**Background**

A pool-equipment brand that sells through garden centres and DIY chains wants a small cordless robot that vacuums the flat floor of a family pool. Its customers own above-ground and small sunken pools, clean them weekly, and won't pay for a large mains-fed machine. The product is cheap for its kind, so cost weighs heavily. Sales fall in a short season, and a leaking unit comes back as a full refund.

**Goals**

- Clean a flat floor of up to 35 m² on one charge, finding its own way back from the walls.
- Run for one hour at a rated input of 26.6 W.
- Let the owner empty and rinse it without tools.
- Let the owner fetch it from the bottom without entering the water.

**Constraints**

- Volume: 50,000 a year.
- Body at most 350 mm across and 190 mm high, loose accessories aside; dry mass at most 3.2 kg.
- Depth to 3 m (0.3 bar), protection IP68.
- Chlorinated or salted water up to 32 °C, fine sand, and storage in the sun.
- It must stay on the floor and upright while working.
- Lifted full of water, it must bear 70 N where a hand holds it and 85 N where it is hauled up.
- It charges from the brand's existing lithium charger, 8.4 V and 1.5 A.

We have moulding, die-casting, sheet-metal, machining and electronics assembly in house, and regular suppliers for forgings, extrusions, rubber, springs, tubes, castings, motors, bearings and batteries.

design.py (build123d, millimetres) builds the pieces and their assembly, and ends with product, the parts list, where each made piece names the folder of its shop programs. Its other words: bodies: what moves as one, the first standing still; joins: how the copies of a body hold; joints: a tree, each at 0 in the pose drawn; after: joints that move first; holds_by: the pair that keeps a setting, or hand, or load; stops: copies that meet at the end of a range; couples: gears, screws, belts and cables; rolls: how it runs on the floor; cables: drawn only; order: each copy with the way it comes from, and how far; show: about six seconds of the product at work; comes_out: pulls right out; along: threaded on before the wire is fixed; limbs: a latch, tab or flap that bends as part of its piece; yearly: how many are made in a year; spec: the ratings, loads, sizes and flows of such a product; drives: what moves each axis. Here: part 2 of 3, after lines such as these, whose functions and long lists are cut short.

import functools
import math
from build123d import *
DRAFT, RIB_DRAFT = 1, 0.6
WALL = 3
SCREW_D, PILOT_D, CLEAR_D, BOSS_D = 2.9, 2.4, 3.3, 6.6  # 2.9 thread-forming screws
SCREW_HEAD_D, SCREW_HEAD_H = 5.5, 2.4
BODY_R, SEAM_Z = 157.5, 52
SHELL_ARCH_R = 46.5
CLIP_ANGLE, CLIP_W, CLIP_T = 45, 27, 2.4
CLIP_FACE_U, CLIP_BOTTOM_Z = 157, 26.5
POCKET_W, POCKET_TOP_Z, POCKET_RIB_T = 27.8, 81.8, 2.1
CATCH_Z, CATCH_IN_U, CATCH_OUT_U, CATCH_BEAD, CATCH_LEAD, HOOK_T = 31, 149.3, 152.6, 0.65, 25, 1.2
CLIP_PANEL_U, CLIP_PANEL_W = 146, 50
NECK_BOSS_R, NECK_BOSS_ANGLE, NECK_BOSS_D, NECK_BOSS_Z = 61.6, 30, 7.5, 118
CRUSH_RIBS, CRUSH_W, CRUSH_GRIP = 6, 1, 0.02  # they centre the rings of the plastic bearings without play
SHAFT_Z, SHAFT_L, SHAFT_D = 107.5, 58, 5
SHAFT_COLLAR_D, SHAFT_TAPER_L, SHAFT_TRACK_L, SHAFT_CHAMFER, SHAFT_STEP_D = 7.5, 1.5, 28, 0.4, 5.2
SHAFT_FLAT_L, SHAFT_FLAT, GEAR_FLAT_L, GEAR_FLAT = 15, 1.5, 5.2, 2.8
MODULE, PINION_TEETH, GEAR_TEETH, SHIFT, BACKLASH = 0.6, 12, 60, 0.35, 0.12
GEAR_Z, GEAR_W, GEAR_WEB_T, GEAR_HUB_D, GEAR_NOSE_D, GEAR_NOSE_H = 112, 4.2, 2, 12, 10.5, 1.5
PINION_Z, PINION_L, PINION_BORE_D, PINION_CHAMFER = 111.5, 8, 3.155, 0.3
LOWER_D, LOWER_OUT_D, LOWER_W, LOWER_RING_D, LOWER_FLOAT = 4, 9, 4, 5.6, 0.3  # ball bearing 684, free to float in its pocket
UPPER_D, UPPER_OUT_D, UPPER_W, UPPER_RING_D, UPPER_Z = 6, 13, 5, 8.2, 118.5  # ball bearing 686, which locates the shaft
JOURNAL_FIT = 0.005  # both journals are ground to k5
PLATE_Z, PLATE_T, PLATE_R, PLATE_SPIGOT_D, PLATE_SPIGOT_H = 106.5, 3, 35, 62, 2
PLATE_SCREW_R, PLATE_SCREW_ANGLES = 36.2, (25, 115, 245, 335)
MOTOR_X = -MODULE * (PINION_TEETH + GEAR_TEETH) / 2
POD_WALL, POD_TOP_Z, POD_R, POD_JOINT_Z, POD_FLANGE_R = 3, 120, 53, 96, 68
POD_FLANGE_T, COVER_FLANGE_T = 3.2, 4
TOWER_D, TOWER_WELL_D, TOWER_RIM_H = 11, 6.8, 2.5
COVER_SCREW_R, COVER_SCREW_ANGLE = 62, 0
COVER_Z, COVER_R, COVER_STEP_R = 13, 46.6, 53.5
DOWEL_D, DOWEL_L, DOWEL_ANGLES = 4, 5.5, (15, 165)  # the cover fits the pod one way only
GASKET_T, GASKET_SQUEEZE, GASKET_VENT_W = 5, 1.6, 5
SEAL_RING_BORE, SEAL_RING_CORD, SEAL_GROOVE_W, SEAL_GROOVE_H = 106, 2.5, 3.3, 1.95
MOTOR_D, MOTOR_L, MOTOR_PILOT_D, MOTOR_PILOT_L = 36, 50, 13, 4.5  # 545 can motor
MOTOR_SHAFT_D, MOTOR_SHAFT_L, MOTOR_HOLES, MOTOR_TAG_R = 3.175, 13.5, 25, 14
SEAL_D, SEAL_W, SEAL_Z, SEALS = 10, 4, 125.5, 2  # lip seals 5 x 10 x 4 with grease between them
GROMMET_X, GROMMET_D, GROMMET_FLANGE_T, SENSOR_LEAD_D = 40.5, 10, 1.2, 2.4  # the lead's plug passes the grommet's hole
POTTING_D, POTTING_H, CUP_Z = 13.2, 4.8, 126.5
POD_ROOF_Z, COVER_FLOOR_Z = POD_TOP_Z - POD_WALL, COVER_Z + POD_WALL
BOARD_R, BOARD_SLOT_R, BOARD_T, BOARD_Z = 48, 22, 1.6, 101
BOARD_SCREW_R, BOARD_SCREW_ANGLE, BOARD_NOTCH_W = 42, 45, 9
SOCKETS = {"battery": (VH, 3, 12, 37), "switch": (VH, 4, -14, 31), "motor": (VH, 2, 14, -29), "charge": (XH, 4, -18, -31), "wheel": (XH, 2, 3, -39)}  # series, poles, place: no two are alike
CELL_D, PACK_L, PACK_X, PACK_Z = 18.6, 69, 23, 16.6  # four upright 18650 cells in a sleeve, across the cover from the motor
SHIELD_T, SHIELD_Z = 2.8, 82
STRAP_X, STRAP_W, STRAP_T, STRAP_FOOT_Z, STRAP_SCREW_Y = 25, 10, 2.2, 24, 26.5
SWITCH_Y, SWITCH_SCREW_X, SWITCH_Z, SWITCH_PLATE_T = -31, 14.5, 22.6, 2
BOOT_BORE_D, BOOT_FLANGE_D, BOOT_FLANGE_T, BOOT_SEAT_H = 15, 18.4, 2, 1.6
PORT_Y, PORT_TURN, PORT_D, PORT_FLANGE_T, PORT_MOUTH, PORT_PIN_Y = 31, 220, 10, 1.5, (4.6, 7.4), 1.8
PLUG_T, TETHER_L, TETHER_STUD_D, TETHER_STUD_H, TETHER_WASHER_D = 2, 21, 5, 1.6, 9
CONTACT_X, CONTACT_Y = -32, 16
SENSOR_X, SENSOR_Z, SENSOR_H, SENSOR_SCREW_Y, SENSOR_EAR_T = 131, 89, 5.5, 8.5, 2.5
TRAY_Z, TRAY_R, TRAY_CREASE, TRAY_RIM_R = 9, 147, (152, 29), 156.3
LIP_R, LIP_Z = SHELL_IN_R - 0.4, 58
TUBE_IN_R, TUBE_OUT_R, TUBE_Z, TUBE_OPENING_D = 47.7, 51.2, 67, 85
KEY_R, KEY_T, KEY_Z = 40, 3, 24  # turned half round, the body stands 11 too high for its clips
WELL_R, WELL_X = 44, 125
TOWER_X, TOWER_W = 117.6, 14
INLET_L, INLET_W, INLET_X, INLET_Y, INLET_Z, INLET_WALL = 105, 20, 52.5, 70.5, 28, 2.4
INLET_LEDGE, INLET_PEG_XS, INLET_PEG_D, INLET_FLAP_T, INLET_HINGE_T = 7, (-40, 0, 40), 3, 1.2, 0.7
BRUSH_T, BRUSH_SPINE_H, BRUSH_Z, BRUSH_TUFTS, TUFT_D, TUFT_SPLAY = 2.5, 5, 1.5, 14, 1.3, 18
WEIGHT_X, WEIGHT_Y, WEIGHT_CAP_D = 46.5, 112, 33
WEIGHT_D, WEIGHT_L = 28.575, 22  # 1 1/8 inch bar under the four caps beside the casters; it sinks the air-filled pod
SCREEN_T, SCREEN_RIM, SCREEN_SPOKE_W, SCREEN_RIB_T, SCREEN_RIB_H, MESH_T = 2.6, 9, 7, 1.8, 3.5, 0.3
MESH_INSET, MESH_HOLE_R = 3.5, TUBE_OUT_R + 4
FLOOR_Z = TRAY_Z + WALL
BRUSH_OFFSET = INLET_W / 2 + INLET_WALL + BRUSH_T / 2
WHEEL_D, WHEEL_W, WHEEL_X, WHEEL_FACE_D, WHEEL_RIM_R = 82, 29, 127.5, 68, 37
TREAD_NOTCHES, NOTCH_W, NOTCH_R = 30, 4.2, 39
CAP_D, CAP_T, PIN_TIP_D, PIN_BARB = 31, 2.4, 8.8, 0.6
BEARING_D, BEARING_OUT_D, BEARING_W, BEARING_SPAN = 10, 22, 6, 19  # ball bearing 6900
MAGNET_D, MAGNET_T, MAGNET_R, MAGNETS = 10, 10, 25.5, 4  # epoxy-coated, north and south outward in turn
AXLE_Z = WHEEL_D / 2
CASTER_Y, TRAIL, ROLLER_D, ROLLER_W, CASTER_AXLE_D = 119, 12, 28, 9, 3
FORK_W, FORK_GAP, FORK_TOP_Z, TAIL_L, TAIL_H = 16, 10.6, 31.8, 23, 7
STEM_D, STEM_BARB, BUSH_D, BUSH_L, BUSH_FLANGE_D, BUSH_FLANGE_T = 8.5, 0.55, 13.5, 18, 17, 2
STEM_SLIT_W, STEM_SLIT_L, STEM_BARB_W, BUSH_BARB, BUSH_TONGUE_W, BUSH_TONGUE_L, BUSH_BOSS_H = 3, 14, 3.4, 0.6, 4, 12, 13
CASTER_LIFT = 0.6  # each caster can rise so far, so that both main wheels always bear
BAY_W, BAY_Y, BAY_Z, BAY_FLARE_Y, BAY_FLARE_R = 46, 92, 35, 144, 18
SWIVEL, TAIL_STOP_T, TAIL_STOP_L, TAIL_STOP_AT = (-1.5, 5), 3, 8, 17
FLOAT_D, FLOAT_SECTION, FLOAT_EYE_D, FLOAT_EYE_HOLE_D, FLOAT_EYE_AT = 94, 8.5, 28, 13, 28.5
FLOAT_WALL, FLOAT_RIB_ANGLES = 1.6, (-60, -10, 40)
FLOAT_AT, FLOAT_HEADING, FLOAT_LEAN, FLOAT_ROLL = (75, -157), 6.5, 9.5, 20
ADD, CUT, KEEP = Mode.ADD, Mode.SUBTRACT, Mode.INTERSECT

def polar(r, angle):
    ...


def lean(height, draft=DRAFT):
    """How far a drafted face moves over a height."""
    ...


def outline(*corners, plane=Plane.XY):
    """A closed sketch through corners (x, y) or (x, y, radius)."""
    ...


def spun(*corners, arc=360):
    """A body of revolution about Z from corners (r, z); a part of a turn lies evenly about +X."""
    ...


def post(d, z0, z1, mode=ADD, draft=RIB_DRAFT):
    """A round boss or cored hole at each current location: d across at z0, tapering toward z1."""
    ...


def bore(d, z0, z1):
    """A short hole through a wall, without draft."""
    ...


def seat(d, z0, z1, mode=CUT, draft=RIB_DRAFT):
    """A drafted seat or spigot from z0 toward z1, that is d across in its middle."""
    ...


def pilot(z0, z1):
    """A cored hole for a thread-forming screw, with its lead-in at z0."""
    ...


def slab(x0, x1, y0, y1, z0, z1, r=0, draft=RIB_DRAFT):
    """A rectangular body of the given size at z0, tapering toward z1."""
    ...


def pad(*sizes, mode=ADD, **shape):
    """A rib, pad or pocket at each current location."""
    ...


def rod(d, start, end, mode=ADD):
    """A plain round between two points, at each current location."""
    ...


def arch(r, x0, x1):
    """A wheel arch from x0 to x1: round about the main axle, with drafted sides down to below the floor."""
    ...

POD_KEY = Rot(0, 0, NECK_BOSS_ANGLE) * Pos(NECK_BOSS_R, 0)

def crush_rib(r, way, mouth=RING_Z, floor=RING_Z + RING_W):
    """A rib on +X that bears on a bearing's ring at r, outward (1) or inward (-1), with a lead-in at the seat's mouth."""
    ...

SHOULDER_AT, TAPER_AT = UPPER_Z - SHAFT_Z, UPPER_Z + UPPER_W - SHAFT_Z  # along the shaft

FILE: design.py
@functools.cache
def make_pump_shaft():
    """Each bearing is pressed against its collar, onto which the gear is moulded. The seals' track is slimmer than the bearing's bore, and passes it untouched."""
    collar, big, small, foot, step, c = SHAFT_COLLAR_D / 2, (UPPER_D + JOURNAL_FIT) / 2, SHAFT_D / 2, (LOWER_D + JOURNAL_FIT) / 2, SHAFT_STEP_D / 2, SHAFT_CHAMFER
    with BuildPart() as shaft:
        add(spun((0, 0), (foot - c, 0), (foot, c), (foot, LOWER_W), (step, LOWER_W), (collar, LOWER_W + collar - step), (collar, SHOULDER_AT), (big, SHOULDER_AT), (big, TAPER_AT), (small, TAPER_AT + SHAFT_TAPER_L),
                 (small, SHAFT_L - c), (small - c, SHAFT_L), (0, SHAFT_L)))
        pad(SHAFT_FLAT, SHAFT_D, -SHAFT_D, SHAFT_D, SHAFT_L - SHAFT_FLAT_L, SHAFT_L, mode=CUT, draft=0)
        pad(GEAR_FLAT, SHAFT_D, -SHAFT_D, SHAFT_D, LOWER_W, LOWER_W + GEAR_FLAT_L, mode=CUT, draft=0)
    return shaft.part


# ---------------------------------------------------------------- gear stage

def tip_radius(teeth, shift):
    return MODULE * (teeth / 2 + 1 + shift)


def gear_plan(teeth, shift, backlash, z):
    """Involute teeth of 20 degrees, one of them on +X."""
    pitch, tip, pressure = MODULE * teeth / 2, tip_radius(teeth, shift), math.radians(20)
    base, root = pitch * math.cos(pressure), tip - 2.25 * MODULE
    involute = lambda r: math.tan(math.acos(base / r)) - math.acos(base / r)
    half = (math.pi / 2 + 2 * shift * math.tan(pressure)) / teeth - backlash / (2 * pitch) + involute(pitch)
    start = max(base, root - 0.1)
    flank = [polar(r, math.degrees(half - involute(r))) for r in (start, (start + tip) / 2, tip)]
    foot = polar(root - 0.3, math.degrees(half - involute(start)))
    other = lambda p: (p[0], -p[1])
    with BuildSketch() as tooth:
        with BuildLine():
            Polyline(other(flank[0]), other(foot), foot, flank[0])
            ThreePointArc(*flank)
            ThreePointArc(flank[2], (tip, 0), other(flank[2]))
            ThreePointArc(*map(other, flank))
        make_face()
    with BuildSketch(Plane.XY.offset(z)) as plan:
        Circle(root)
        with PolarLocations(0, teeth):
            add(tooth.sketch)
    return plan.sketch


@functools.cache
def make_pump_gear():
    """Placed like the shaft that it is moulded on."""
    z0, hub, rim, recess = GEAR_Z - SHAFT_Z, GEAR_HUB_D / 2, tip_radius(GEAR_TEETH, -SHIFT) - 2.25 * MODULE - 2, (GEAR_W - GEAR_WEB_T) / 2
    with BuildPart() as gear:
        extrude(gear_plan(GEAR_TEETH, -SHIFT, BACKLASH, z0), GEAR_W)
        for face, way in ((z0, 1), (z0 + GEAR_W, -1)):
            add(spun((hub, face), (rim, face), (rim - 0.2, face + way * recess), (hub + 0.2, face + way * recess)), mode=CUT)
        post(GEAR_NOSE_D, z0 + GEAR_W, z0 + GEAR_W + GEAR_NOSE_H)
        add(make_pump_shaft(), mode=CUT)
    return gear.part


@functools.cache
def make_pinion():
    tip, hole, c = tip_radius(PINION_TEETH, SHIFT), PINION_BORE_D / 2, PINION_CHAMFER
    with BuildPart() as pinion:
        extrude(gear_plan(PINION_TEETH, SHIFT, 0, 0), PINION_L)
        add(spun((hole + c, 0), (tip + 1, 0), (tip + 1, PINION_L - c - 1), (tip - c, PINION_L), (hole, PINION_L), (hole, c)), mode=KEEP)
    return pinion.part


PLATE_TOP_Z = PLATE_Z + PLATE_T
PLATE_SCREWS = [polar(PLATE_SCREW_R, a) for a in PLATE_SCREW_ANGLES]
MOTOR_SCREWS = [(MOTOR_X, side * MOTOR_HOLES / 2) for side in (1, -1)]
PLATE_PILOT_D, PLATE_FIT_D = MOTOR_PILOT_D + 0.02, PLATE_SPIGOT_D - 0.04


@functools.cache
def make_gear_plate():
    """It carries the motor and the lower bearing, and shuts the gear chamber."""
    top, spigot, boss_z = PLATE_TOP_Z + PLATE_SPIGOT_H, PLATE_FIT_D / 2, SHAFT_Z + LOWER_W
    with BuildPart() as plate:
        with BuildSketch(Plane.XY.offset(PLATE_Z)):
            Circle(PLATE_R)
            with Locations((MOTOR_X, 0)):
                Circle(MOTOR_D / 2 + 1)
            with Locations(*PLATE_SCREWS):
                Circle(BOSS_D / 2 + 1)
        extrude(amount=PLATE_T, taper=DRAFT)
        add(spun((spigot - 2, PLATE_TOP_Z), (spigot, PLATE_TOP_Z), (spigot, top - 0.5), (spigot - 0.5, top), (spigot - 1.9, top)))
        post(LOWER_OUT_D + 4, PLATE_TOP_Z, boss_z, draft=DRAFT)
        bore(LOWER_OUT_D, SHAFT_Z - LOWER_FLOAT, boss_z)
        post(LOWER_OUT_D + 0.8, boss_z, boss_z - 0.4, CUT, draft=45)
        bore(LOWER_RING_D + 1.2, PLATE_Z, SHAFT_Z)
        with Locations((MOTOR_X, 0)):
            bore(PLATE_PILOT_D, PLATE_Z, PLATE_TOP_Z)
            post(PLATE_PILOT_D + 0.8, PLATE_Z, PLATE_Z + 0.4, CUT, draft=45)
        with Locations(*PLATE_SCREWS, *MOTOR_SCREWS):
            bore(CLEAR_D, PLATE_Z, PLATE_TOP_Z)
    return plate.part


# ---------------------------------------------------------------- motor pod and battery cover

POD_IN_R = POD_R - POD_WALL
POD_OUTSIDE = [(0, POD_JOINT_Z), (POD_FLANGE_R, POD_JOINT_Z), (POD_FLANGE_R - 0.1, POD_JOINT_Z + POD_FLANGE_T, 0.8), (POD_R + 0.3, POD_JOINT_Z + POD_FLANGE_T, 1), (POD_R - 0.1, POD_TOP_Z, 7), (0, POD_TOP_Z)]
POD_INSIDE = [(0, POD_JOINT_Z), (POD_IN_R + 0.3, POD_JOINT_Z), (POD_IN_R - 0.1, POD_ROOF_Z, 4), (0, POD_ROOF_Z)]
TOWER_ROOF_Z, COVER_BOSS_Z = NECK_BOSS_Z - POD_WALL, POD_JOINT_Z + 12.5
DOWELS = [polar(COVER_SCREW_R, a) for a in DOWEL_ANGLES]
BLISTER_D, BLISTER_Z, POD_FIT_Z = 10.4, PLATE_Z + MOTOR_SHAFT_L + 0.8, PLATE_TOP_Z + PLATE_SPIGOT_H + 0.5
UPPER_SEAT_D = UPPER_OUT_D - 0.06


@functools.cache
def make_motor_pod():
    seal_top = SEAL_Z + SEALS * SEAL_W + 0.5
    with BuildPart() as pod:
        add(spun(*POD_OUTSIDE))
        bearing, seals = UPPER_OUT_D / 2 + 2.8, SEAL_D / 2 + 2.4  # turret for the shaft's bearing and seals
        add(spun((0, POD_TOP_Z - 1), (bearing, POD_TOP_Z - 1), (bearing - 0.1, SEAL_Z - 0.5), (seals + 0.1, SEAL_Z + 1.5), (seals, seal_top), (0, seal_top)))
        with Locations((MOTOR_X, 0)):  # blister over the pinion
            add(spun((0, POD_TOP_Z - 1), (BLISTER_D / 2 + 2.6, POD_TOP_Z - 1), (BLISTER_D / 2 + 2.5, BLISTER_Z + 2.5, 2), (0, BLISTER_Z + 2.5)))
        with PolarLocations(NECK_BOSS_R, 6, NECK_BOSS_ANGLE):  # towers whose rims centre on the dome's bosses
            post(TOWER_D, POD_JOINT_Z + 1, NECK_BOSS_Z + TOWER_RIM_H)
            post(NECK_BOSS_D + 0.3, NECK_BOSS_Z + TOWER_RIM_H, NECK_BOSS_Z, CUT, draft=5)
            pad(POD_R - 2 - NECK_BOSS_R, -4, -1, 1, POD_JOINT_Z + 1, NECK_BOSS_Z - 5)
            post(TOWER_WELL_D, POD_JOINT_Z, TOWER_ROOF_Z, CUT)
            bore(CLEAR_D, TOWER_ROOF_Z, NECK_BOSS_Z)
        with Locations(POD_KEY):  # notch for the dome's fin
            pad(-TOWER_D, 0, -1.4, 1.4, NECK_BOSS_Z + TOWER_RIM_H, NECK_BOSS_Z, mode=CUT, draft=8)
        with Locations(*DOWELS):
            seat(DOWEL_D, POD_JOINT_Z, POD_JOINT_Z - DOWEL_L + 1, ADD)
            post(DOWEL_D - 0.1, POD_JOINT_Z - DOWEL_L + 1, POD_JOINT_Z - DOWEL_L, draft=30)
        with PolarLocations(COVER_SCREW_R, 6, COVER_SCREW_ANGLE):  # blind bosses for the battery cover
            post(BOSS_D + 0.4, POD_JOINT_Z + 1, COVER_BOSS_Z)
            pad(POD_R - 2 - COVER_SCREW_R, -2, -1, 1, POD_JOINT_Z + 1, COVER_BOSS_Z - 2)
            pilot(POD_JOINT_Z, COVER_BOSS_Z - 2)
        with Locations((GROMMET_X, 0)):  # cup in which the sensor's lead is potted
            post(POTTING_D + 4, POD_TOP_Z - 2, CUP_Z)
            post(POTTING_D + 0.05, POD_TOP_Z, CUP_Z, CUT, draft=-RIB_DRAFT)
        add(spun(*POD_INSIDE), mode=CUT)
        ring = PLATE_SPIGOT_D / 2  # wall of the gear chamber, bored in line with the bearing's seat
        add(spun((ring + 0.4, PLATE_TOP_Z), (ring + 2.4, PLATE_TOP_Z), (ring + 2.5, POD_ROOF_Z), (ring - 0.4, POD_ROOF_Z), (ring - 0.3, POD_FIT_Z), (ring, POD_FIT_Z), (ring, PLATE_TOP_Z + 0.4)))
        with Locations(*PLATE_SCREWS):
            post(BOSS_D, POD_ROOF_Z + 0.5, PLATE_TOP_Z)
            pilot(PLATE_TOP_Z, POD_ROOF_Z)
        with Locations((MOTOR_X, 0)):
            post(BLISTER_D, POD_ROOF_Z, BLISTER_Z, CUT)
        bore(UPPER_SEAT_D, POD_ROOF_Z, UPPER_Z + UPPER_W)
        post(UPPER_OUT_D + 1, POD_ROOF_Z, POD_ROOF_Z + 0.5, CUT, draft=45)
        bore(UPPER_OUT_D - 2.5, POD_ROOF_Z, UPPER_Z + UPPER_W + 0.5)
        bore(UPPER_RING_D + 0.4, POD_ROOF_Z, SEAL_Z)  # a mandrel backs the inner ring through here while the shaft is pressed in
        seat(SEAL_D - 0.2, seal_top, SEAL_Z)
        post(SEAL_D + 0.7, seal_top, seal_top - 0.5, CUT, draft=45)
        with Locations((GROMMET_X, 0)):
            bore(GROMMET_D, POD_ROOF_Z, POD_TOP_Z)
        with PolarLocations(BOARD_SCREW_R, 4, BOARD_SCREW_ANGLE):
            post(BOSS_D, POD_ROOF_Z + 0.5, BOARD_Z)
            pilot(BOARD_Z, POD_ROOF_Z)
    return pod.part


COVER_FLANGE_Z = POD_JOINT_Z - COVER_FLANGE_T
COVER_STEP_Z = TUBE_Z + GASKET_T - GASKET_SQUEEZE
COVER_WAIST_R, COVER_TOP_R = COVER_R + lean(COVER_STEP_Z - COVER_Z), COVER_STEP_R + lean(COVER_FLANGE_Z - COVER_STEP_Z)
SEAL_RING_R = (SEAL_RING_BORE + SEAL_RING_CORD) / 2
STRAP_SCREWS = [(STRAP_X, y * STRAP_SCREW_Y) for y in (1, -1)]
SWITCH_SCREWS = [(x * SWITCH_SCREW_X, SWITCH_Y) for x in (1, -1)]
PORT_Z = COVER_Z - PORT_FLANGE_T
PORT = Pos(0, PORT_Y) * Rot(0, 0, PORT_TURN)
TETHER = PORT * Pos(TETHER_L, 0)
CONTACTS = [(CONTACT_X, y * CONTACT_Y) for y in (1, -1)]


def keyway(wall):
    """The dent in the cover's lower edge that takes the tray's key; with wall, the hump that it makes inside."""
    half = KEY_T / 2 + 1.2 + wall
    return slab(-COVER_R + 1.5 if wall else -COVER_R - 5, -KEY_R + 1.2 + wall, -half, half, COVER_Z, KEY_Z + 1 + wall, draft=2)


@functools.cache
def make_battery_cover():
    groove_z, shelf_z = POD_JOINT_Z - SEAL_GROOVE_H, COVER_STEP_Z + POD_WALL
    g0, g1 = SEAL_RING_R - SEAL_GROOVE_W / 2, SEAL_RING_R + SEAL_GROOVE_W / 2
    inner, outer = CELL_D + 0.3, CELL_D + 0.3 + SHIELD_T
    with BuildPart() as shield:  # a wall between the motor and the pack, which lies against the water-cooled side
        pad(PACK_X - outer, PACK_X + outer, -outer, outer, COVER_FLOOR_Z - 0.5, SHIELD_Z, r=CELL_D / 2 + SHIELD_T)
        pad(PACK_X - inner, PACK_X + inner, -inner, inner, COVER_FLOOR_Z - 0.5, SHIELD_Z, r=CELL_D / 2, mode=CUT, draft=-RIB_DRAFT)
        pad(STRAP_X - STRAP_W / 2 - 0.5, 60, -40, 40, COVER_FLOOR_Z - 0.5, SHIELD_Z, mode=CUT, draft=-RIB_DRAFT)
    with BuildPart() as cover:
        add(spun((0, COVER_Z), (COVER_R, COVER_Z, 4), (COVER_WAIST_R, COVER_STEP_Z), (COVER_STEP_R, COVER_STEP_Z, 0.3), (COVER_TOP_R, COVER_FLANGE_Z, 1), (POD_FLANGE_R - 0.1, COVER_FLANGE_Z, 0.8), (POD_FLANGE_R, POD_JOINT_Z),
                 (g1, POD_JOINT_Z), (g1, groove_z), (g0, groove_z), (g0, POD_JOINT_Z), (COVER_TOP_R - POD_WALL, POD_JOINT_Z), (COVER_STEP_R - POD_WALL, shelf_z, 1), (COVER_WAIST_R - POD_WALL, shelf_z, 2),
                 (COVER_R - POD_WALL, COVER_FLOOR_Z, 1.5), (0, COVER_FLOOR_Z)))
        add(keyway(POD_WALL) & spun((0, COVER_Z + 1.5), (COVER_R, COVER_Z + 1.5, 3), (COVER_R, COVER_STEP_Z), (0, COVER_STEP_Z)))
        add(keyway(0), mode=CUT)
        add(shield.part)
        with PolarLocations(COVER_SCREW_R, 6, COVER_SCREW_ANGLE):
            bore(CLEAR_D, COVER_FLANGE_Z, POD_JOINT_Z)
        with PolarLocations(NECK_BOSS_R, 6, NECK_BOSS_ANGLE):  # outside the seal: the pod goes in and out shut
            post(TOWER_WELL_D, COVER_FLANGE_Z, POD_JOINT_Z, CUT)
        with Locations(*DOWELS):
            bore(DOWEL_D + 0.2, COVER_FLANGE_Z, POD_JOINT_Z)
        with Locations((0, SWITCH_Y)):  # well and seat for the switch boot
            post(BOOT_FLANGE_D + 4, COVER_FLOOR_Z - 0.5, SWITCH_Z)
            post(BOOT_BORE_D + 0.3, COVER_Z, SWITCH_Z, CUT)
            post(BOOT_BORE_D + 4, COVER_Z, COVER_Z + 2, CUT, draft=45)
            bore(BOOT_FLANGE_D + 1.2, SWITCH_Z - BOOT_SEAT_H, SWITCH_Z)
        with Locations(*SWITCH_SCREWS):
            post(BOSS_D + 1, COVER_FLOOR_Z - 0.5, SWITCH_Z)
            pilot(SWITCH_Z, COVER_FLOOR_Z - 0.5)
        with Locations(*STRAP_SCREWS):
            post(BOSS_D, COVER_FLOOR_Z - 0.5, STRAP_FOOT_Z)
            pilot(STRAP_FOOT_Z, COVER_FLOOR_Z)
        with Locations((PACK_X, CELL_D / 2), (PACK_X, -CELL_D / 2)):  # the pack stands on these
            pad(-CELL_D + 3, CELL_D - 3, -1, 1, COVER_FLOOR_Z - 0.5, PACK_Z)
        with Locations(PORT):
            bore(PORT_D + 0.2, COVER_Z, COVER_FLOOR_Z)
        with Locations(TETHER):  # stud and blind boss for the screw of the plug's tether
            post(BOSS_D, COVER_FLOOR_Z - 0.5, COVER_FLOOR_Z + 5)
            post(TETHER_WASHER_D, COVER_Z, PORT_Z)
            post(TETHER_STUD_D, PORT_Z, PORT_Z - TETHER_STUD_H)
            pilot(PORT_Z - TETHER_STUD_H, COVER_FLOOR_Z + 2.6)
        with Locations(*CONTACTS):
            bore(3.2, COVER_Z, COVER_FLOOR_Z)
    return cover.part


@functools.cache
def make_tube_gasket():
    """Stuck under the cover's step. It shuts the tray's tube and the screen's hub against the pump, and holds the hub down."""
    with BuildPart() as gasket:
        post(2 * COVER_STEP_R, 0, GASKET_T, draft=0)
        bore(2 * COVER_WAIST_R, 0, GASKET_T)
        pad(0, COVER_STEP_R + 1, -GASKET_VENT_W / 2, GASKET_VENT_W / 2, 0, GASKET_T, mode=CUT, draft=0)  # the tube's air leaves here, so that water reaches the contacts and cools the cover
    return gasket.part


PACK_TOP_Z = PACK_Z + PACK_L
STRAP_UNDERSIDE = [(CELL_D + 0.3, PACK_TOP_Z, 0.6), (CELL_D + 0.3 + lean(PACK_TOP_Z - STRAP_FOOT_Z), STRAP_FOOT_Z)]


@functools.cache
def make_battery_strap():
    (leg, top, bend), (spread, _) = STRAP_UNDERSIDE
    foot = STRAP_SCREW_Y + 3.6
    half = [*STRAP_UNDERSIDE, (foot, STRAP_FOOT_Z), (foot, STRAP_FOOT_Z + STRAP_T), (spread + STRAP_T, STRAP_FOOT_Z + STRAP_T, 0.8), (leg + STRAP_T, top + STRAP_T, bend + STRAP_T)]
    with BuildPart() as strap:
        extrude(outline(*half, *[(-x, *rest) for x, *rest in reversed(half)], plane=Plane.XZ), STRAP_W, both=True)
        pad(-40, 40, -STRAP_W / 2, STRAP_W / 2, STRAP_FOOT_Z, top + STRAP_T, mode=KEEP, draft=DRAFT)
        with Locations((STRAP_SCREW_Y, 0), (-STRAP_SCREW_Y, 0)):
            bore(CLEAR_D, STRAP_FOOT_Z, STRAP_FOOT_Z + STRAP_T)
    return strap.part


BOOT_Z, BOOT_T = COVER_Z + 1.5, 1.2


@functools.cache
def make_switch_boot():  # translucent, for the switch's lamp
    r, bed = BOOT_BORE_D / 2 - 0.6, SWITCH_Z - BOOT_SEAT_H
    with BuildPart() as boot:
        add(spun((0, BOOT_Z), (r - 0.3, BOOT_Z, 2.5), (r, bed), (BOOT_FLANGE_D / 2, bed), (BOOT_FLANGE_D / 2, bed + BOOT_FLANGE_T), (r - BOOT_T, bed + BOOT_FLANGE_T), (r - 0.3 - BOOT_T, BOOT_Z + BOOT_T, 1.3), (0, BOOT_Z + BOOT_T)))
    return boot.part


@functools.cache
def make_port_plug():  # built about the socket's mouth
    with BuildPart() as plug:
        with BuildSketch():
            Ellipse(8.5, 11.5)
            with Locations((TETHER_L / 2, 0)):
                Rectangle(TETHER_L, 7)
            with Locations((TETHER_L, 0)):  # eye, under a screw's washer
                Circle(TETHER_WASHER_D / 2 + 1)
                Circle(TETHER_STUD_D / 2, mode=CUT)
        extrude(amount=-PLUG_T)
        pad(-PORT_MOUTH[0] / 2 - 0.3, PORT_MOUTH[0] / 2 + 0.3, -PORT_MOUTH[1] / 2 - 0.3, PORT_MOUTH[1] / 2 + 0.3, 0, 5, r=1.3, draft=0)
        with Locations((0, PORT_PIN_Y), (0, -PORT_PIN_Y)):
            bore(1.6, 1.8, 5)
    return plug.part


def poles(socket):
    """Where the poles of a socket on the board lie, from pin 1 on."""
    (pitch, *_), count, x, y = SOCKETS[socket]
    return [(x + (k - (count - 1) / 2) * pitch, y) for k in range(count)]


@functools.cache
def make_control_board():  # parts on top; it hangs upside down beside the motor
    with BuildPart() as board:
        with BuildSketch():
            Circle(BOARD_R)
            with Locations((MOTOR_X - BOARD_R / 2, 0)):
                SlotCenterToCenter(BOARD_R, 2 * BOARD_SLOT_R, mode=CUT)
            with Locations((GROMMET_X + 6, 0)):  # way for the wheel sensor's lead
                SlotCenterToCenter(12, BOARD_NOTCH_W, mode=CUT)
            with PolarLocations(BOARD_SCREW_R, 4, BOARD_SCREW_ANGLE):
                Circle(1.6, mode=CUT)
            for name, (series, *_) in SOCKETS.items():
                with Locations(*[(x, -y) for x, y in poles(name)]):
                    Circle(series[-1] / 2, mode=CUT)
        extrude(amount=BOARD_T)
    return board.part


# ---------------------------------------------------------------- tray, inlets, weights and screen

TRAY_OUTSIDE = [(0, TRAY_Z), (TRAY_R, TRAY_Z, 2), (TRAY_R + 1.3, 19, 40), TRAY_CREASE, (TRAY_RIM_R - 1.2, 40, 60), (TRAY_RIM_R, SEAM_Z)]
TRAY_INSIDE = [(0, FLOOR_Z), (TRAY_R - WALL + 0.3, FLOOR_Z, 1), (TRAY_R + 1.4 - WALL, 19.7, 40), (TRAY_CREASE[0] - WALL + 0.1, 29.9), (TRAY_RIM_R - 4.2, 40.5, 60), (LIP_R - 1.8, SEAM_Z)]
WEIGHTS = [(x * WEIGHT_X, y * WEIGHT_Y) for x in (1, -1) for y in (1, -1)]
TAIL_STOPS = [Rot(0, 0, angle) * Pos(side * (FORK_W + TAIL_STOP_T) / 2, -TAIL_STOP_AT) for side, angle in zip((-1, 1), SWIVEL)]
BUSH_Z = BAY_Z - BUSH_FLANGE_T
PIN_WALL_X = TOWER_X - WALL  # the face that the wheel pin's barb catches


def caster_bay(grow, z0, z1):
    """The recess of the caster at +Y, widened by grow."""
    half, y0, flare = BAY_W / 2 + grow, BAY_Y - grow, BAY_FLARE_Y - grow
    right = [(half, y0, half - 1), (half, flare, BAY_FLARE_R - grow), (75, flare), (75, BODY_R + 12)]
    with BuildPart() as bay:
        extrude(outline(*right, *[(-x, *rest) for x, *rest in reversed(right)], plane=Plane.XY.offset(z0)), z1 - z0, taper=DRAFT)
    return bay.part


def wheel_well(grow):
    with BuildPart() as well:
        add(arch(WELL_R + grow, WELL_X - 8, BODY_R + 12))
        pad(WELL_X - grow - lean(AXLE_Z + 5, RIB_DRAFT), BODY_R + 20, -70, 70, -5, 100, mode=KEEP)
    return well.part

def tray_hollows(part, wells=None):
    """All that is cored from below: with part 0 the hollows themselves, with part 1 the outside of their walls."""
    t, thin, low = WALL * part, INLET_WALL * part, TRAY_Z - 1
    inlet = [slab(-INLET_L / 2 - thin, INLET_L / 2 + thin, -INLET_W / 2 - thin, INLET_W / 2 + thin, low, INLET_Z - INLET_WALL + thin)]
    inlet += [slab(-INLET_L / 2 - thin, INLET_L / 2 + thin, y - BRUSH_T / 2 - 0.8 * thin, y + BRUSH_T / 2 + 0.8 * thin, low, TRAY_Z + BRUSH_SPINE_H + thin, draft=RIB_DRAFT * part) for y in (BRUSH_OFFSET, -BRUSH_OFFSET)]
    tower = slab(TOWER_X - t - lean(AXLE_Z - low, RIB_DRAFT), WELL_X - WALL + t / 2 - 0.1 * (1 - part), -TOWER_W / 2 - t - 0.5, TOWER_W / 2 + t + 0.5, low, AXLE_Z + TOWER_W / 2 + t)
    half = [wheel_well(t if wells is None else wells), tower, caster_bay(t, low, BAY_Z + t), *[Pos(INLET_X, INLET_Y) * body for body in inlet]]
    panel = slab(CLIP_PANEL_U - t, BODY_R + 12, -CLIP_PANEL_W / 2 - t, CLIP_PANEL_W / 2 + t, low, SEAM_Z - WALL + t, draft=DRAFT)
    return [Rot(0, 0, a) * body for a in (0, 180) for body in half] + [Rot(0, 0, CLIP_ANGLE + 90 * k) * panel for k in range(4)]


@functools.cache
def make_tray():
    roof, half = SEAM_Z - WALL, POCKET_W / 2
    with BuildPart() as room:
        add(spun(*TRAY_INSIDE, (LIP_R - 1.7, LIP_Z), (BODY_R + 5, LIP_Z), (BODY_R + 5, 110), (0, 110)))
        add(tray_hollows(1), mode=CUT)
        with PolarLocations(0, 4, CLIP_ANGLE):  # the lip runs round behind each clip
            pad(CLIP_PANEL_U - WALL + 0.9, BODY_R, -half - 10, half + 10, SEAM_Z - 1, LIP_Z, mode=CUT, draft=DRAFT)
        with PolarLocations(0, 2):  # a wall round each caster's boss carries the screen
            side, top = BAY_W / 2 + 2.2, LIP_Z - MESH_T - 0.2
            add(slab(-side, side, BAY_Y - 2.2, 190, BAY_Z + 2, top, r=side - 1) - slab(1.9 - side, side - 1.9, BAY_Y - 0.3, 188, top, BAY_Z + 1, r=side - 2.9), mode=CUT)
    with BuildPart() as tray:
        add(spun(*TRAY_OUTSIDE, (LIP_R, SEAM_Z), (LIP_R - 0.7, 90), (0, 90)))
        with PolarLocations(0, 2):  # each well runs out under the shell's arch, and lines it
            add(spun((WELL_X, SEAM_Z), (TRAY_RIM_R - 0.1, SEAM_Z), (TRAY_RIM_R - 0.8, 90), (WELL_X, 90), arc=60) & arch(SHELL_ARCH_R - 0.1, WELL_X, BODY_R + 5))
        add(room.part, mode=CUT)
        add(tray_hollows(0), mode=CUT)
        with PolarLocations(0, 4, CLIP_ANGLE):
            pad(CLIP_PANEL_U + 0.2, BODY_R + 2, -half - 7.8, half + 7.8, SEAM_Z, LIP_Z + 1, mode=CUT, draft=-DRAFT)
            pad(CATCH_OUT_U + 0.2, BODY_R + 2, -half, half, roof, SEAM_Z, mode=CUT, draft=0)
            land = CATCH_OUT_U - CATCH_BEAD / math.tan(math.radians(CATCH_LEAD))  # the clip hooks under this wall, whose face has no ledge for a loose hook to catch on
            catch = outline((CATCH_IN_U, CATCH_Z), (land, CATCH_Z), (CATCH_OUT_U, CATCH_Z + CATCH_BEAD), (CATCH_OUT_U + 0.2, roof), (CATCH_IN_U - 0.2, roof), plane=Plane.XZ)
            add(extrude(catch, half + 1, both=True, mode=Mode.PRIVATE))
            for y0 in (half, -half - 2.4):
                pad(CLIP_PANEL_U - 0.5, TRAY_RIM_R - 1.2, y0, y0 + 2.4, roof + 0.5, CLIP_BOTTOM_Z)
        post(2 * TUBE_OUT_R, FLOOR_Z - 0.5, TUBE_Z)  # central tube, with ribs that carry the screen
        with PolarLocations(0, 6):
            pad(TUBE_OUT_R - 1.5, TUBE_OUT_R + 3.5, -1.3, 1.3, FLOOR_Z - 0.5, LIP_Z)
        post(2 * TUBE_IN_R, FLOOR_Z, TUBE_Z, CUT, draft=-RIB_DRAFT)
        bore(TUBE_OPENING_D, TRAY_Z, FLOOR_Z)
        pad(-TUBE_IN_R - 1, -KEY_R, -KEY_T / 2, KEY_T / 2, FLOOR_Z - 1, KEY_Z, draft=2)  # this key keeps the magnet wheel under the sensor
        with PolarLocations(0, 2):
            for y in (26, -26):  # gussets behind the wheel well
                base = outline((WELL_X - 20, y - 1.1), (WELL_X - 1.5, y - 1.1), (WELL_X - 1.5, y + 1.1), (WELL_X - 20, y + 1.1), plane=Plane.XY.offset(FLOOR_Z - 0.5))
                top = outline((WELL_X - 3, y - 0.75), (WELL_X - 1.5, y - 0.75), (WELL_X - 1.5, y + 0.75), (WELL_X - 3, y + 0.75), plane=Plane.XY.offset(AXLE_Z))
                add(loft([base, top], ruled=True, mode=Mode.PRIVATE))
            rod(BEARING_D + 3.6, (WELL_X - 1, 0, AXLE_Z), (WHEEL_X, 0, AXLE_Z))  # bears on the wheel's inner ring
            rod(BEARING_D + 0.15, (TOWER_X + 1, 0, AXLE_Z), (WHEEL_X, 0, AXLE_Z), CUT)
            rod(PIN_TIP_D + 0.25, (PIN_WALL_X - 1, 0, AXLE_Z), (WHEEL_X, 0, AXLE_Z), CUT)
            with Locations((0, CASTER_Y)):
                post(BUSH_D + 5.2, BAY_Z + 1, BAY_Z + BUSH_BOSS_H)
                with PolarLocations(0, 4):
                    pad(BUSH_D / 2 + 1, BUSH_D / 2 + 8, -0.9, 0.9, BAY_Z + 1, BAY_Z + 10)
                post(BUSH_D + 0.25, BAY_Z, BAY_Z + BUSH_BOSS_H, CUT)
                post(BUSH_D + 1.1, BAY_Z, BAY_Z + 0.5, CUT, draft=45)
                with Locations(*TAIL_STOPS):  # these limit the caster's swivel
                    pad(-TAIL_STOP_T / 2 - 0.03, TAIL_STOP_T / 2 + 0.03, -TAIL_STOP_L / 2, TAIL_STOP_L / 2, BAY_Z + 0.5, FORK_TOP_Z - 4)
            with Locations((INLET_X, INLET_Y)):
                pad(-INLET_L / 2 + 4, INLET_L / 2 - 4, INLET_LEDGE - INLET_W / 2, INLET_W / 2 - 0.8, INLET_Z, INLET_Z - INLET_WALL, r=2, mode=CUT, draft=0)
                with Locations(*[(x, INLET_LEDGE / 2 - INLET_W / 2) for x in INLET_PEG_XS]):
                    bore(INLET_PEG_D, INLET_Z, INLET_Z - INLET_WALL)
        with Locations(*WEIGHTS):  # seats for the weights' caps
            post(WEIGHT_CAP_D + 4, FLOOR_Z - 0.5, FLOOR_Z + 3)
            post(WEIGHT_CAP_D + 0.4, FLOOR_Z + 3, FLOOR_Z, CUT)
    return tray.part


FLAP_ROOT_Y = INLET_LEDGE - INLET_W / 2 - 0.5


@functools.cache
def make_inlet_flap():  # lies on the inlet's deck, and lifts with the flow
    edge, peg = INLET_W / 2 + 2, INLET_PEG_D / 2 + 0.05
    with BuildPart() as flap:
        pad(-INLET_L / 2, INLET_L / 2, -edge + 1, edge, 0, INLET_FLAP_T, r=2, draft=0)
        pad(-INLET_L / 2 + 1, INLET_L / 2 - 1, -edge + 2, FLAP_ROOT_Y - 1, INLET_FLAP_T, 2.2, r=1, draft=0)
        pad(-INLET_L, INLET_L, FLAP_ROOT_Y - 1, FLAP_ROOT_Y + 2, INLET_HINGE_T, INLET_FLAP_T, mode=CUT, draft=0)  # a thin hinge lets 0.25 kPa open it
        with Locations(*[(x, INLET_LEDGE / 2 - INLET_W / 2) for x in INLET_PEG_XS]):  # barbs that pull through the deck
            add(spun((0, 0.2), (peg, 0.2), (peg, -INLET_WALL), (peg + 0.5, -INLET_WALL), (peg + 0.5, -INLET_WALL - 0.4), (0.8, -INLET_WALL - 3), (0, -INLET_WALL - 3)))
    return flap.part


@functools.cache
def make_weight():
    with BuildPart() as weight:
        post(WEIGHT_D, 0, WEIGHT_L, draft=0)
    return weight.part


@functools.cache
def make_weight_cap():
    r, inner = WEIGHT_CAP_D / 2, WEIGHT_D / 2 + 0.1
    with BuildPart() as cap:
        add(spun((inner + lean(WEIGHT_L, RIB_DRAFT), 0), (r, 0), (r - lean(WEIGHT_L, RIB_DRAFT), WEIGHT_L + 2.3, 1.5), (0, WEIGHT_L + 2.3), (0, WEIGHT_L + 0.3), (inner, WEIGHT_L + 0.3)))
    return cap.part


def screen_plan(inset, hole_r):
    """The screen's outline, notched round the wheel wells and the clips."""
    well = math.sqrt((WELL_R + WALL) ** 2 - (LIP_Z - AXLE_Z) ** 2) + 0.4
    with BuildSketch() as plan:
        Circle(LIP_R - 0.4 - inset)
        with PolarLocations(WELL_X - WALL + 30, 2):
            Rectangle(60 + 2 * inset, 2 * (well + inset), mode=CUT)
        with PolarLocations(CLIP_PANEL_U + 10, 4, CLIP_ANGLE):
            Rectangle(20 + 2 * inset, POCKET_W + 15 + 2 * inset, mode=CUT)
        Circle(hole_r, mode=CUT)
    return plan.sketch


@functools.cache
def make_screen_frame():
    hub = TUBE_OUT_R - 0.1
    with BuildPart() as frame:
        with BuildSketch():
            add(screen_plan(0, hub))
            add(screen_plan(SCREEN_RIM, hub + SCREEN_RIM), mode=CUT)
            with PolarLocations((hub + LIP_R) / 2, 6, 30):
                Rectangle(LIP_R - hub - SCREEN_RIM, SCREEN_SPOKE_W)
        extrude(amount=SCREEN_T)
        add(spun((hub, SCREEN_T), (hub + 2.3, SCREEN_T), (hub + 2.2, TUBE_Z - LIP_Z), (hub + 0.1, TUBE_Z - LIP_Z)))  # level with the tube, under the gasket
        extrude(Pos(0, 0, SCREEN_T) * (screen_plan(SCREEN_RIM - SCREEN_RIB_T, hub) - screen_plan(SCREEN_RIM, hub)), SCREEN_RIB_H - 0.5)  # it keeps the rim down between the shell's ribs
        with PolarLocations(0, 6, 30):
            pad(hub + 1, LIP_R - SCREEN_RIM + 0.5, -SCREEN_RIB_T / 2, SCREEN_RIB_T / 2, SCREEN_T, SCREEN_T + SCREEN_RIB_H, draft=DRAFT)
    return frame.part


@functools.cache
def make_screen_mesh():  # woven polypropylene, 150 micron, drawn as a sheet
    with BuildPart() as mesh:
        extrude(screen_plan(MESH_INSET, MESH_HOLE_R), MESH_T)
    return mesh.part


# ---------------------------------------------------------------- wheels, casters and float

HUB_TOP_Z = BEARING_SPAN + BEARING_W
RIM_TOP_Z = WHEEL_W - 2.8


@functools.cache
def make_wheel():
    """About its axle, the face toward +Z."""
    face, r, recess = WHEEL_FACE_D / 2, BEARING_OUT_D / 2 + 0.1, CAP_D / 2 + 0.4  # ribs centre the bearings, and the pin holds them against the hub's shoulders
    with BuildPart() as wheel:
        add(spun((WHEEL_RIM_R, 0), (WHEEL_RIM_R - 0.3, RIM_TOP_Z), (face, RIM_TOP_Z), (face, WHEEL_W - 0.6), (recess, WHEEL_W), (recess - 0.1, HUB_TOP_Z),
                 (r + 0.5, HUB_TOP_Z), (r + 0.1, HUB_TOP_Z - 0.4), (r, BEARING_SPAN), (r - 1.3, BEARING_SPAN),
                 (r - 1.1, BEARING_W), (r, BEARING_W), (r + 0.1, 0.4), (r + 0.5, 0),
                 (r + 2.2, 0), (r + 2.5, HUB_TOP_Z - 2.2), (recess + 2, HUB_TOP_Z - 2.2), (recess + 2.1, WHEEL_W - 2.5), (face - 2.6, WHEEL_W - 3), (WHEEL_RIM_R - 2.5, RIM_TOP_Z - 2.4), (WHEEL_RIM_R - 2.1, 0)))
        with PolarLocations(0, CRUSH_RIBS):
            add(crush_rib(BEARING_OUT_D / 2, -1, 0, BEARING_W))
            add(crush_rib(BEARING_OUT_D / 2, -1, HUB_TOP_Z, BEARING_SPAN))
        with PolarLocations(0, MAGNETS, 45):
            pad(r + 1.5, WHEEL_RIM_R - 1.2, -0.9, 0.9, HUB_TOP_Z - 0.5, 2)
            pad(recess + 1, face - 0.2, -0.9, 0.9, HUB_TOP_Z - 0.5, WHEEL_W - 2.2, draft=0)
        with PolarLocations(MAGNET_R, MAGNETS):  # pockets for the magnets
            post(MAGNET_D + 4, WHEEL_W - 2.2, 0, draft=DRAFT)
            post(MAGNET_D - 0.4, MAGNET_T, WHEEL_W - 3.2, CUT, draft=DRAFT)
            seat(MAGNET_D + 0.35, 0, MAGNET_T + 0.5)
    return wheel.part


@functools.cache
def make_tread():
    r, face, top = WHEEL_D / 2, WHEEL_FACE_D / 2, WHEEL_W - 0.6
    with BuildPart() as tread:
        add(spun((WHEEL_RIM_R, 0), (r - 1.7, 0), (r - 0.4, 3.5, 6), (r, top / 2 - 2), (r, top / 2 + 2), (r - 0.4, top - 3.5, 6), (r - 1.2, top), (face, top), (face, RIM_TOP_Z), (WHEEL_RIM_R - 0.3, RIM_TOP_Z)))
        with PolarLocations(NOTCH_R + 2, TREAD_NOTCHES):
            pad(-2, 2, -NOTCH_W / 2, NOTCH_W / 2, -1, top / 2 - 2, mode=CUT, draft=DRAFT)
            pad(-2, 2, -NOTCH_W / 2, NOTCH_W / 2, top - 2.5, top / 2 + 2, mode=CUT, draft=DRAFT)
    return tread.part


PIN_CATCH_Z = PIN_WALL_X - WHEEL_X - 0.4


@functools.cache
def pin_core():
    """The bore of the wheel pin, cored from its tip."""
    return spun((0, WHEEL_W - 1.4), (2.2, WHEEL_W - 1.4), (2.85, PIN_CATCH_Z - 22), (0, PIN_CATCH_Z - 22))


@functools.cache
def make_wheel_pin():
    """Placed like the wheel. Its split tip snaps in behind the tray's wall."""
    r, neck, tip, under = BEARING_D / 2 - 0.01, PIN_TIP_D / 2, PIN_CATCH_Z - 4, WHEEL_W - CAP_T
    with BuildPart() as pin:
        add(spun((0, WHEEL_W + 1), (8, WHEEL_W + 0.7), (10, WHEEL_W + 0.1), (CAP_D / 2, WHEEL_W - 0.1, 0.5), (CAP_D / 2, under), (r + 1.8, under - 0.2), (r + 1.8, HUB_TOP_Z + 0.05), (r, HUB_TOP_Z),
                 (r, -WALL - 3), (neck, -WALL - 4.5), (neck, PIN_CATCH_Z), (neck + PIN_BARB, PIN_CATCH_Z - 0.05), (neck + PIN_BARB, PIN_CATCH_Z - 0.8), (neck - 0.6, tip), (0, tip)))
        add(pin_core(), mode=CUT)
        extrude(outline((-1.2, tip - 1), (1.2, tip - 1), (1.2, tip + 13), (-1.2, tip + 13), plane=Plane.XZ), r + 1, both=True, taper=-DRAFT, mode=CUT)
        for side in (1, -1):  # no barb beside the slit, where the legs can't give
            pad(-r - 1, r + 1, *sorted((side * (neck - 0.8), side * (r + 2))), tip - 1, PIN_CATCH_Z, mode=CUT, draft=0)
    return pin.part


def bush_bore():
    """Cored from both ends."""
    waist, flare = STEM_D / 2 + 0.1, lean(BUSH_L / 2, RIB_DRAFT)
    return spun((0, 0), (waist + 0.7, 0), (waist + flare, 0.6), (waist, BUSH_L / 2), (waist + flare, BUSH_L), (0, BUSH_L))


@functools.cache
def make_caster_bush():
    """Two barbed tongues snap over the tray's boss, and the caster's stem then keeps them spread."""
    r, catch, half = BUSH_D / 2, BUSH_FLANGE_T + BUSH_BOSS_H + 0.3, BUSH_TONGUE_W / 2
    neck = r - lean(BUSH_BOSS_H, RIB_DRAFT)
    with BuildPart() as barbs:
        add(spun((0, catch), (neck + BUSH_BARB, catch), (neck + BUSH_BARB, catch + 0.6), (neck - 0.5, BUSH_L), (0, BUSH_L)))
        pad(-BUSH_D, BUSH_D, -half - 0.5, half + 0.5, 0, BUSH_L, mode=KEEP, draft=0)
    with BuildPart() as bush:
        add(spun((0, 0), (BUSH_FLANGE_D / 2, 0.1), (BUSH_FLANGE_D / 2, BUSH_FLANGE_T), (r, BUSH_FLANGE_T), (neck, BUSH_L - 0.5), (neck - 0.5, BUSH_L), (0, BUSH_L)))
        add(barbs.part)
        add(bush_bore(), mode=CUT)
        for y in (half, -half - 1.1):
            slit = outline((y, BUSH_L - BUSH_TONGUE_L), (y + 1.1, BUSH_L - BUSH_TONGUE_L), (y + 1.1, BUSH_L + 1), (y, BUSH_L + 1), plane=Plane.YZ)
            extrude(slit, r + 2, both=True, taper=-RIB_DRAFT, mode=CUT)
    return bush.part


STEM_CATCH_Z = BUSH_Z + BUSH_L + 0.1


@functools.cache
def fork_room():
    """The gap between the fork's cheeks and the bore of its stem, cored from below."""
    with BuildPart() as room:
        pad(-FORK_GAP / 2 - 0.15, FORK_GAP / 2 + 0.15, -TAIL_L + 2.2, 24, -8, FORK_TOP_Z - 2.5)
        post(3.4, FORK_TOP_Z - 3, STEM_CATCH_Z - STEM_SLIT_L - 1.5)
    return room.part


@functools.cache
def stem_slit():
    """It lies along the travel, so that a kerb bends both legs in their stiff direction."""
    half, root = STEM_SLIT_W / 2, STEM_CATCH_Z - STEM_SLIT_L
    flare = half + lean(40, RIB_DRAFT)
    with BuildPart() as slit:
        extrude(outline((-half, root, 1.2), (half, root, 1.2), (flare, root + 40), (-flare, root + 40), plane=Plane.XZ), STEM_D, both=True)
    return slit.part


@functools.cache
def make_caster_fork():
    """About its stem, standing on the floor, with the roller trailing toward +Y."""
    r, tail_z, axle_z, shoulder, top = STEM_D / 2, FORK_TOP_Z - TAIL_H, ROLLER_D / 2, BUSH_Z - CASTER_LIFT, STEM_CATCH_Z + 5.2
    with BuildPart() as fork:
        side = outline((-TAIL_L, FORK_TOP_Z, 2), (6.5, FORK_TOP_Z, 3), (TRAIL + 7.3, axle_z - 2, 4.4), (TRAIL - 1.3, axle_z - 6.8, 4.4), (0, tail_z, 2), (-TAIL_L, tail_z, 2), plane=Plane.YZ)
        extrude(side, FORK_W / 2, both=True, taper=DRAFT)
        add(spun((0, FORK_TOP_Z - 1), (r + 1.6, FORK_TOP_Z - 1), (r + 1.6, shoulder - 0.05), (r, shoulder), (r, STEM_CATCH_Z),
                 (r + STEM_BARB, STEM_CATCH_Z + 1), (r + STEM_BARB, STEM_CATCH_Z + 1.4), (r - 0.8, top), (0, top)))  # the barb is ramped both ways, so that a hand can pull the caster out
        add(stem_slit(), mode=CUT)
        for way in (1, -1):  # the barbs are narrow, so that each leg gives only 0.5
            add(spun((r, STEM_CATCH_Z), (r + 2, STEM_CATCH_Z), (r + 2, top), (r - 0.2, top)) & slab(-STEM_D, STEM_D, *sorted((way * STEM_BARB_W / 2, way * STEM_D)), STEM_CATCH_Z, top, draft=0), mode=CUT)
        add(fork_room(), mode=CUT)
        rod(CASTER_AXLE_D - 0.1, (-FORK_W, TRAIL, axle_z), (FORK_W, TRAIL, axle_z), CUT)
    return fork.part


@functools.cache
def make_caster_roller():
    r, w, hub = ROLLER_D / 2, ROLLER_W / 2, CASTER_AXLE_D / 2 + 0.12
    with BuildPart() as roller:
        add(spun((hub, w + 0.3), (3.6, w + 0.3), (3.8, 1), (r - 3.4, 1), (r - 3.2, w), (r - 0.2, w, 2.6), (r, 0), (r - 0.2, -w, 2.6), (r - 3.2, -w), (r - 3.4, -1), (3.8, -1), (3.6, -w - 0.3), (hub, -w - 0.3)))
        with PolarLocations(0, 4):
            for way in (1, -1):
                pad(3, r - 2.6, -0.7, 0.7, 0, way * (w - 1), draft=DRAFT)
    return roller.part


def float_hoops(wall):
    """Half of the ring and its eye; with wall, their inside."""
    def hoop(r0, r1, h):
        return spun((r0 + wall, 0), (r0 + wall + 0.2, h - wall, 2 - wall), (r1 - wall - 0.2, h - wall, 2 - wall), (r1 - wall, 0))

    half, r = FLOAT_SECTION / 2, FLOAT_D / 2
    return hoop(r - FLOAT_SECTION, r, half) + Pos(0, FLOAT_EYE_AT) * hoop(FLOAT_EYE_HOLE_D / 2, FLOAT_EYE_D / 2, half - 0.5)


@functools.cache
def make_float():
    """One of two like halves, welded into a hollow ring: it lifts 9 g, and bears the flooded robot's 85 N at 15 MPa."""
    half, r = FLOAT_SECTION / 2, FLOAT_D / 2
    with BuildPart() as ring:
        add(float_hoops(0))
        add(float_hoops(FLOAT_WALL), mode=CUT)
        with Locations(*[Rot(0, 0, a) * Pos(r - half, 0) for a in FLOAT_RIB_ANGLES]):  # cross ribs, whose tongues locate the other half
            pad(-half + 1, half - 1, -0.6, 0.6, half - 1, 0, draft=0)
            pad(-half + FLOAT_WALL + 0.1, half - FLOAT_WALL - 0.1, -0.6, 0.6, 0, -1.5, draft=6)
    return ring.part


# ---------------------------------------------------------------- bought parts

@functools.cache
def make_screw(d, length, tapping=True, washer=0):
    """A pan head screw with a cross recess, and perhaps a washer as part of its head."""
    r, head = d / 2, SCREW_HEAD_D / 2
    tip = [(0.3, -length), (r, -length + 0.8 * d)] if tapping else [(r - 0.35, -length), (r, -length + 0.35)]
    with BuildPart() as screw:
        add(spun((0, -length), *tip, (r, 0), (head, 0), (head, 1.4), (head - 0.95, SCREW_HEAD_H), (0, SCREW_HEAD_H)))
        if washer:
            post(washer, 0, 0.8, draft=0)
        with PolarLocations(0, 2, 0, 180):
            pad(-1.4, 1.4, -0.35, 0.35, SCREW_HEAD_H, 1.1, mode=CUT, draft=0)
    return screw.part


@functools.cache
def make_ring(inner_d, outer_d, height):
    with BuildPart() as ring:
        post(outer_d, 0, height, draft=0)
        if inner_d:
            bore(inner_d, 0, height)
    return ring.part


@functools.cache
def make_nut(d, flats, height):
    with BuildPart() as nut:
        with BuildSketch():
            RegularPolygon(flats / 2, 6, major_radius=False)
            Circle(d / 2, mode=CUT)
        extrude(amount=height)
    return nut.part


@functools.cache
def make_brush_strip():
    """X along the inlet, Y up. Each cone is a tuft of fine bristles, which ends just clear of the floor."""
    length, tuft = INLET_L + 0.2, (TRAY_Z - BRUSH_Z + 0.6) / math.cos(math.radians(TUFT_SPLAY))
    with BuildPart() as brush:
        pad(-length / 2, length / 2, 0, BRUSH_SPINE_H, -BRUSH_T / 2 - 0.2, BRUSH_T / 2 + 0.2, draft=0)
        with GridLocations(INLET_L / BRUSH_TUFTS, 0, BRUSH_TUFTS, 1):
            with Locations(*[Pos(way, 1, -way * 0.2) * Rot(90 + way * TUFT_SPLAY, 0, 0) for way in (1, -1)]):
                post(TUFT_D, 0, tuft, draft=-3)
    return brush.part


def make_seal_ring():
    with BuildPart() as ring:
        Torus(SEAL_RING_R, SEAL_RING_CORD / 2)
    return ring.part


@functools.cache
def make_shaft_seal():
    r, lip = SEAL_D / 2, SHAFT_D / 2 - 0.02
    with BuildPart() as seal:
        add(spun((r, 0), (r, SEAL_W), (r - 0.7, SEAL_W), (r - 0.8, 1.2), (lip + 1.1, 1.2), (lip + 1.2, 3.4), (lip + 0.3, 3.4), (lip, 2.8), (lip, 2.4), (lip + 0.3, 1.6), (lip + 0.3, 0)))
    return seal.part


def make_motor_can():
    """The mounting face is at z = 0."""
    r, pilot_r, hole = MOTOR_D / 2, MOTOR_PILOT_D / 2, MOTOR_SHAFT_D / 2 + 0.03
    with BuildPart() as can:
        add(spun((hole, MOTOR_PILOT_L), (pilot_r, MOTOR_PILOT_L, 0.8), (pilot_r, 0), (r, 0, 1.2), (r, -MOTOR_L), (pilot_r, -MOTOR_L), (pilot_r, -MOTOR_L - 3.5, 0.8), (hole, -MOTOR_L - 3.5),
                 (hole, -MOTOR_L + 4), (r - 5.5, -MOTOR_L + 4), (r - 5.5, -7), (hole, -7)))
        with Locations((0, MOTOR_HOLES / 2), (0, -MOTOR_HOLES / 2)):
            bore(3, 0, -5.5)
        with PolarLocations(r, 2, 45), Locations((0, 0, -7), (0, 0, -MOTOR_L + 9)):  # vents: its fan stirs the pod's air, and the water cools the pod
            pad(-7, 1, -5, 5, 0, -4.5, mode=CUT, draft=0)
        with PolarLocations(MOTOR_TAG_R, 2, 90):  # solder tags, bent outward
            pad(-1, 0, -2, 2, -MOTOR_L, -MOTOR_L - 2.2, draft=0)
            pad(-1, 7, -2, 2, -MOTOR_L - 1.6, -MOTOR_L - 2.2, draft=0)
    return can.part


def make_motor_rotor():
    with BuildPart() as rotor:
        post(MOTOR_SHAFT_D, -MOTOR_L - 3, MOTOR_SHAFT_L, draft=0)
        post(MOTOR_D - 12, -MOTOR_L + 15, -10, draft=0)
        post(9, -MOTOR_L + 4.1, -7.1, draft=0)
    return rotor.part


def make_battery_pack():
    with BuildPart() as pack:
        pad(-CELL_D, CELL_D, -CELL_D, CELL_D, 0, PACK_L, r=CELL_D / 2, draft=0)
    return pack.part


def make_switch():
    """Its mounting plate lies on z = 0, and its button points down."""
    with BuildPart() as switch:
        with BuildSketch():
            Circle(BOOT_FLANGE_D / 2 + 1.8)
            SlotCenterToCenter(2 * SWITCH_SCREW_X, 7)
            with Locations((SWITCH_SCREW_X, 0), (-SWITCH_SCREW_X, 0)):
                Circle(CLEAR_D / 2, mode=CUT)
        extrude(amount=SWITCH_PLATE_T)
        post(8, 0, BOOT_Z + BOOT_T + 0.2 - SWITCH_Z, draft=0)
        pad(-7.5, 7.5, -7.5, 7.5, SWITCH_PLATE_T, 15, r=1, draft=0)
        with GridLocations(6, 8, 2, 2):
            pad(-1.4, 1.4, -0.3, 0.3, 15, 20, draft=0)
    return switch.part


def make_charging_socket():
    """Its mouth is at z = 0, and it has a sealing washer bonded under its flange."""
    with BuildPart() as socket:
        post(16, 0, PORT_FLANGE_T, draft=0)
        post(PORT_D, PORT_FLANGE_T, 13, draft=0)
        pad(-PORT_MOUTH[0] / 2, PORT_MOUTH[0] / 2, -PORT_MOUTH[1] / 2, PORT_MOUTH[1] / 2, 0, 8, r=1, mode=CUT, draft=0)
        with Locations((0, PORT_PIN_Y), (0, -PORT_PIN_Y)):
            post(1.5, 2.2, 17, draft=0)
    return socket.part


def make_ring_terminal():
    with BuildPart() as tag:
        post(6, 0, 0.5, draft=0)
        pad(2, 5.6, -1.4, 1.4, 0, 0.5, draft=0)
        pad(5.1, 5.6, -1.4, 1.4, 0, 7, draft=0)
        bore(3.2, 0, 0.5)
    return tag.part


def make_wheel_sensor():
    """Its ears lie against z = 0."""
    with BuildPart() as sensor:
        pad(-11.5, 11.5, -4, 4, 0, -SENSOR_H, r=1, draft=0)
        pad(-3.5, 3.5, -SENSOR_SCREW_Y - 3.5, SENSOR_SCREW_Y + 3.5, 0, -SENSOR_EAR_T, r=3, draft=0)
        with Locations((0, SENSOR_SCREW_Y), (0, -SENSOR_SCREW_Y)):
            bore(CLEAR_D, 0, -SENSOR_EAR_T)
    return sensor.part


def make_grommet():
    """Its flange lies on z = 0, and its bead catches under the pod's roof."""
    r, hole = GROMMET_D / 2 + 0.2, SENSOR_LEAD_D / 2
    with BuildPart() as grommet:
        add(spun((hole, GROMMET_FLANGE_T), (r + 1.2, GROMMET_FLANGE_T), (r + 1.2, 0), (r, 0), (r, -POD_WALL), (r + 0.4, -POD_WALL), (r - 0.8, -POD_WALL - 2), (hole, -POD_WALL - 2)))
    return grommet.part


@functools.cache
def make_header(socket):
    """A shrouded header that stands on the board."""
    (pitch, ends, depth, height, *_), count = SOCKETS[socket][:2]
    half = ((count - 1) * pitch + ends) / 2
    with BuildPart() as header:
        pad(-half, half, -depth / 2, depth / 2, 0, height, draft=0)
        pad(-half + 0.7, half - 0.7, -depth / 2 + 0.7, depth / 2 - 0.7, 2, height, mode=CUT, draft=0)
        pad(-pitch / 4, pitch / 4, 0, depth / 2, 2, height, mode=CUT, draft=0)  # keyway
        with GridLocations(pitch, 0, count, 1):  # solder tails
            post(0.35 * pitch, 0, -3.4, draft=0)
    return header.part


@functools.cache
def make_plug(socket):  # without its latch
    (pitch, ends, depth, _, height, _), count = SOCKETS[socket][:2]
    half = ((count - 1) * pitch + ends) / 2
    with BuildPart() as plug:
        pad(-half + 0.68, half - 0.68, -depth / 2 + 0.68, depth / 2 - 0.68, 2, height, draft=0)
        pad(-pitch / 4 + 0.1, pitch / 4 - 0.1, 0, depth / 2, 2, height, draft=0)  # key
    return plug.part


FLOAT_Z = (FLOAT_D / 2) * math.cos(math.radians(FLOAT_LEAN)) + 1.5
FLOAT = Pos(*FLOAT_AT, FLOAT_Z) * Rot(0, 0, FLOAT_HEADING) * Rot(90 + FLOAT_LEAN, 0, 0) * Rot(0, 0, FLOAT_ROLL)
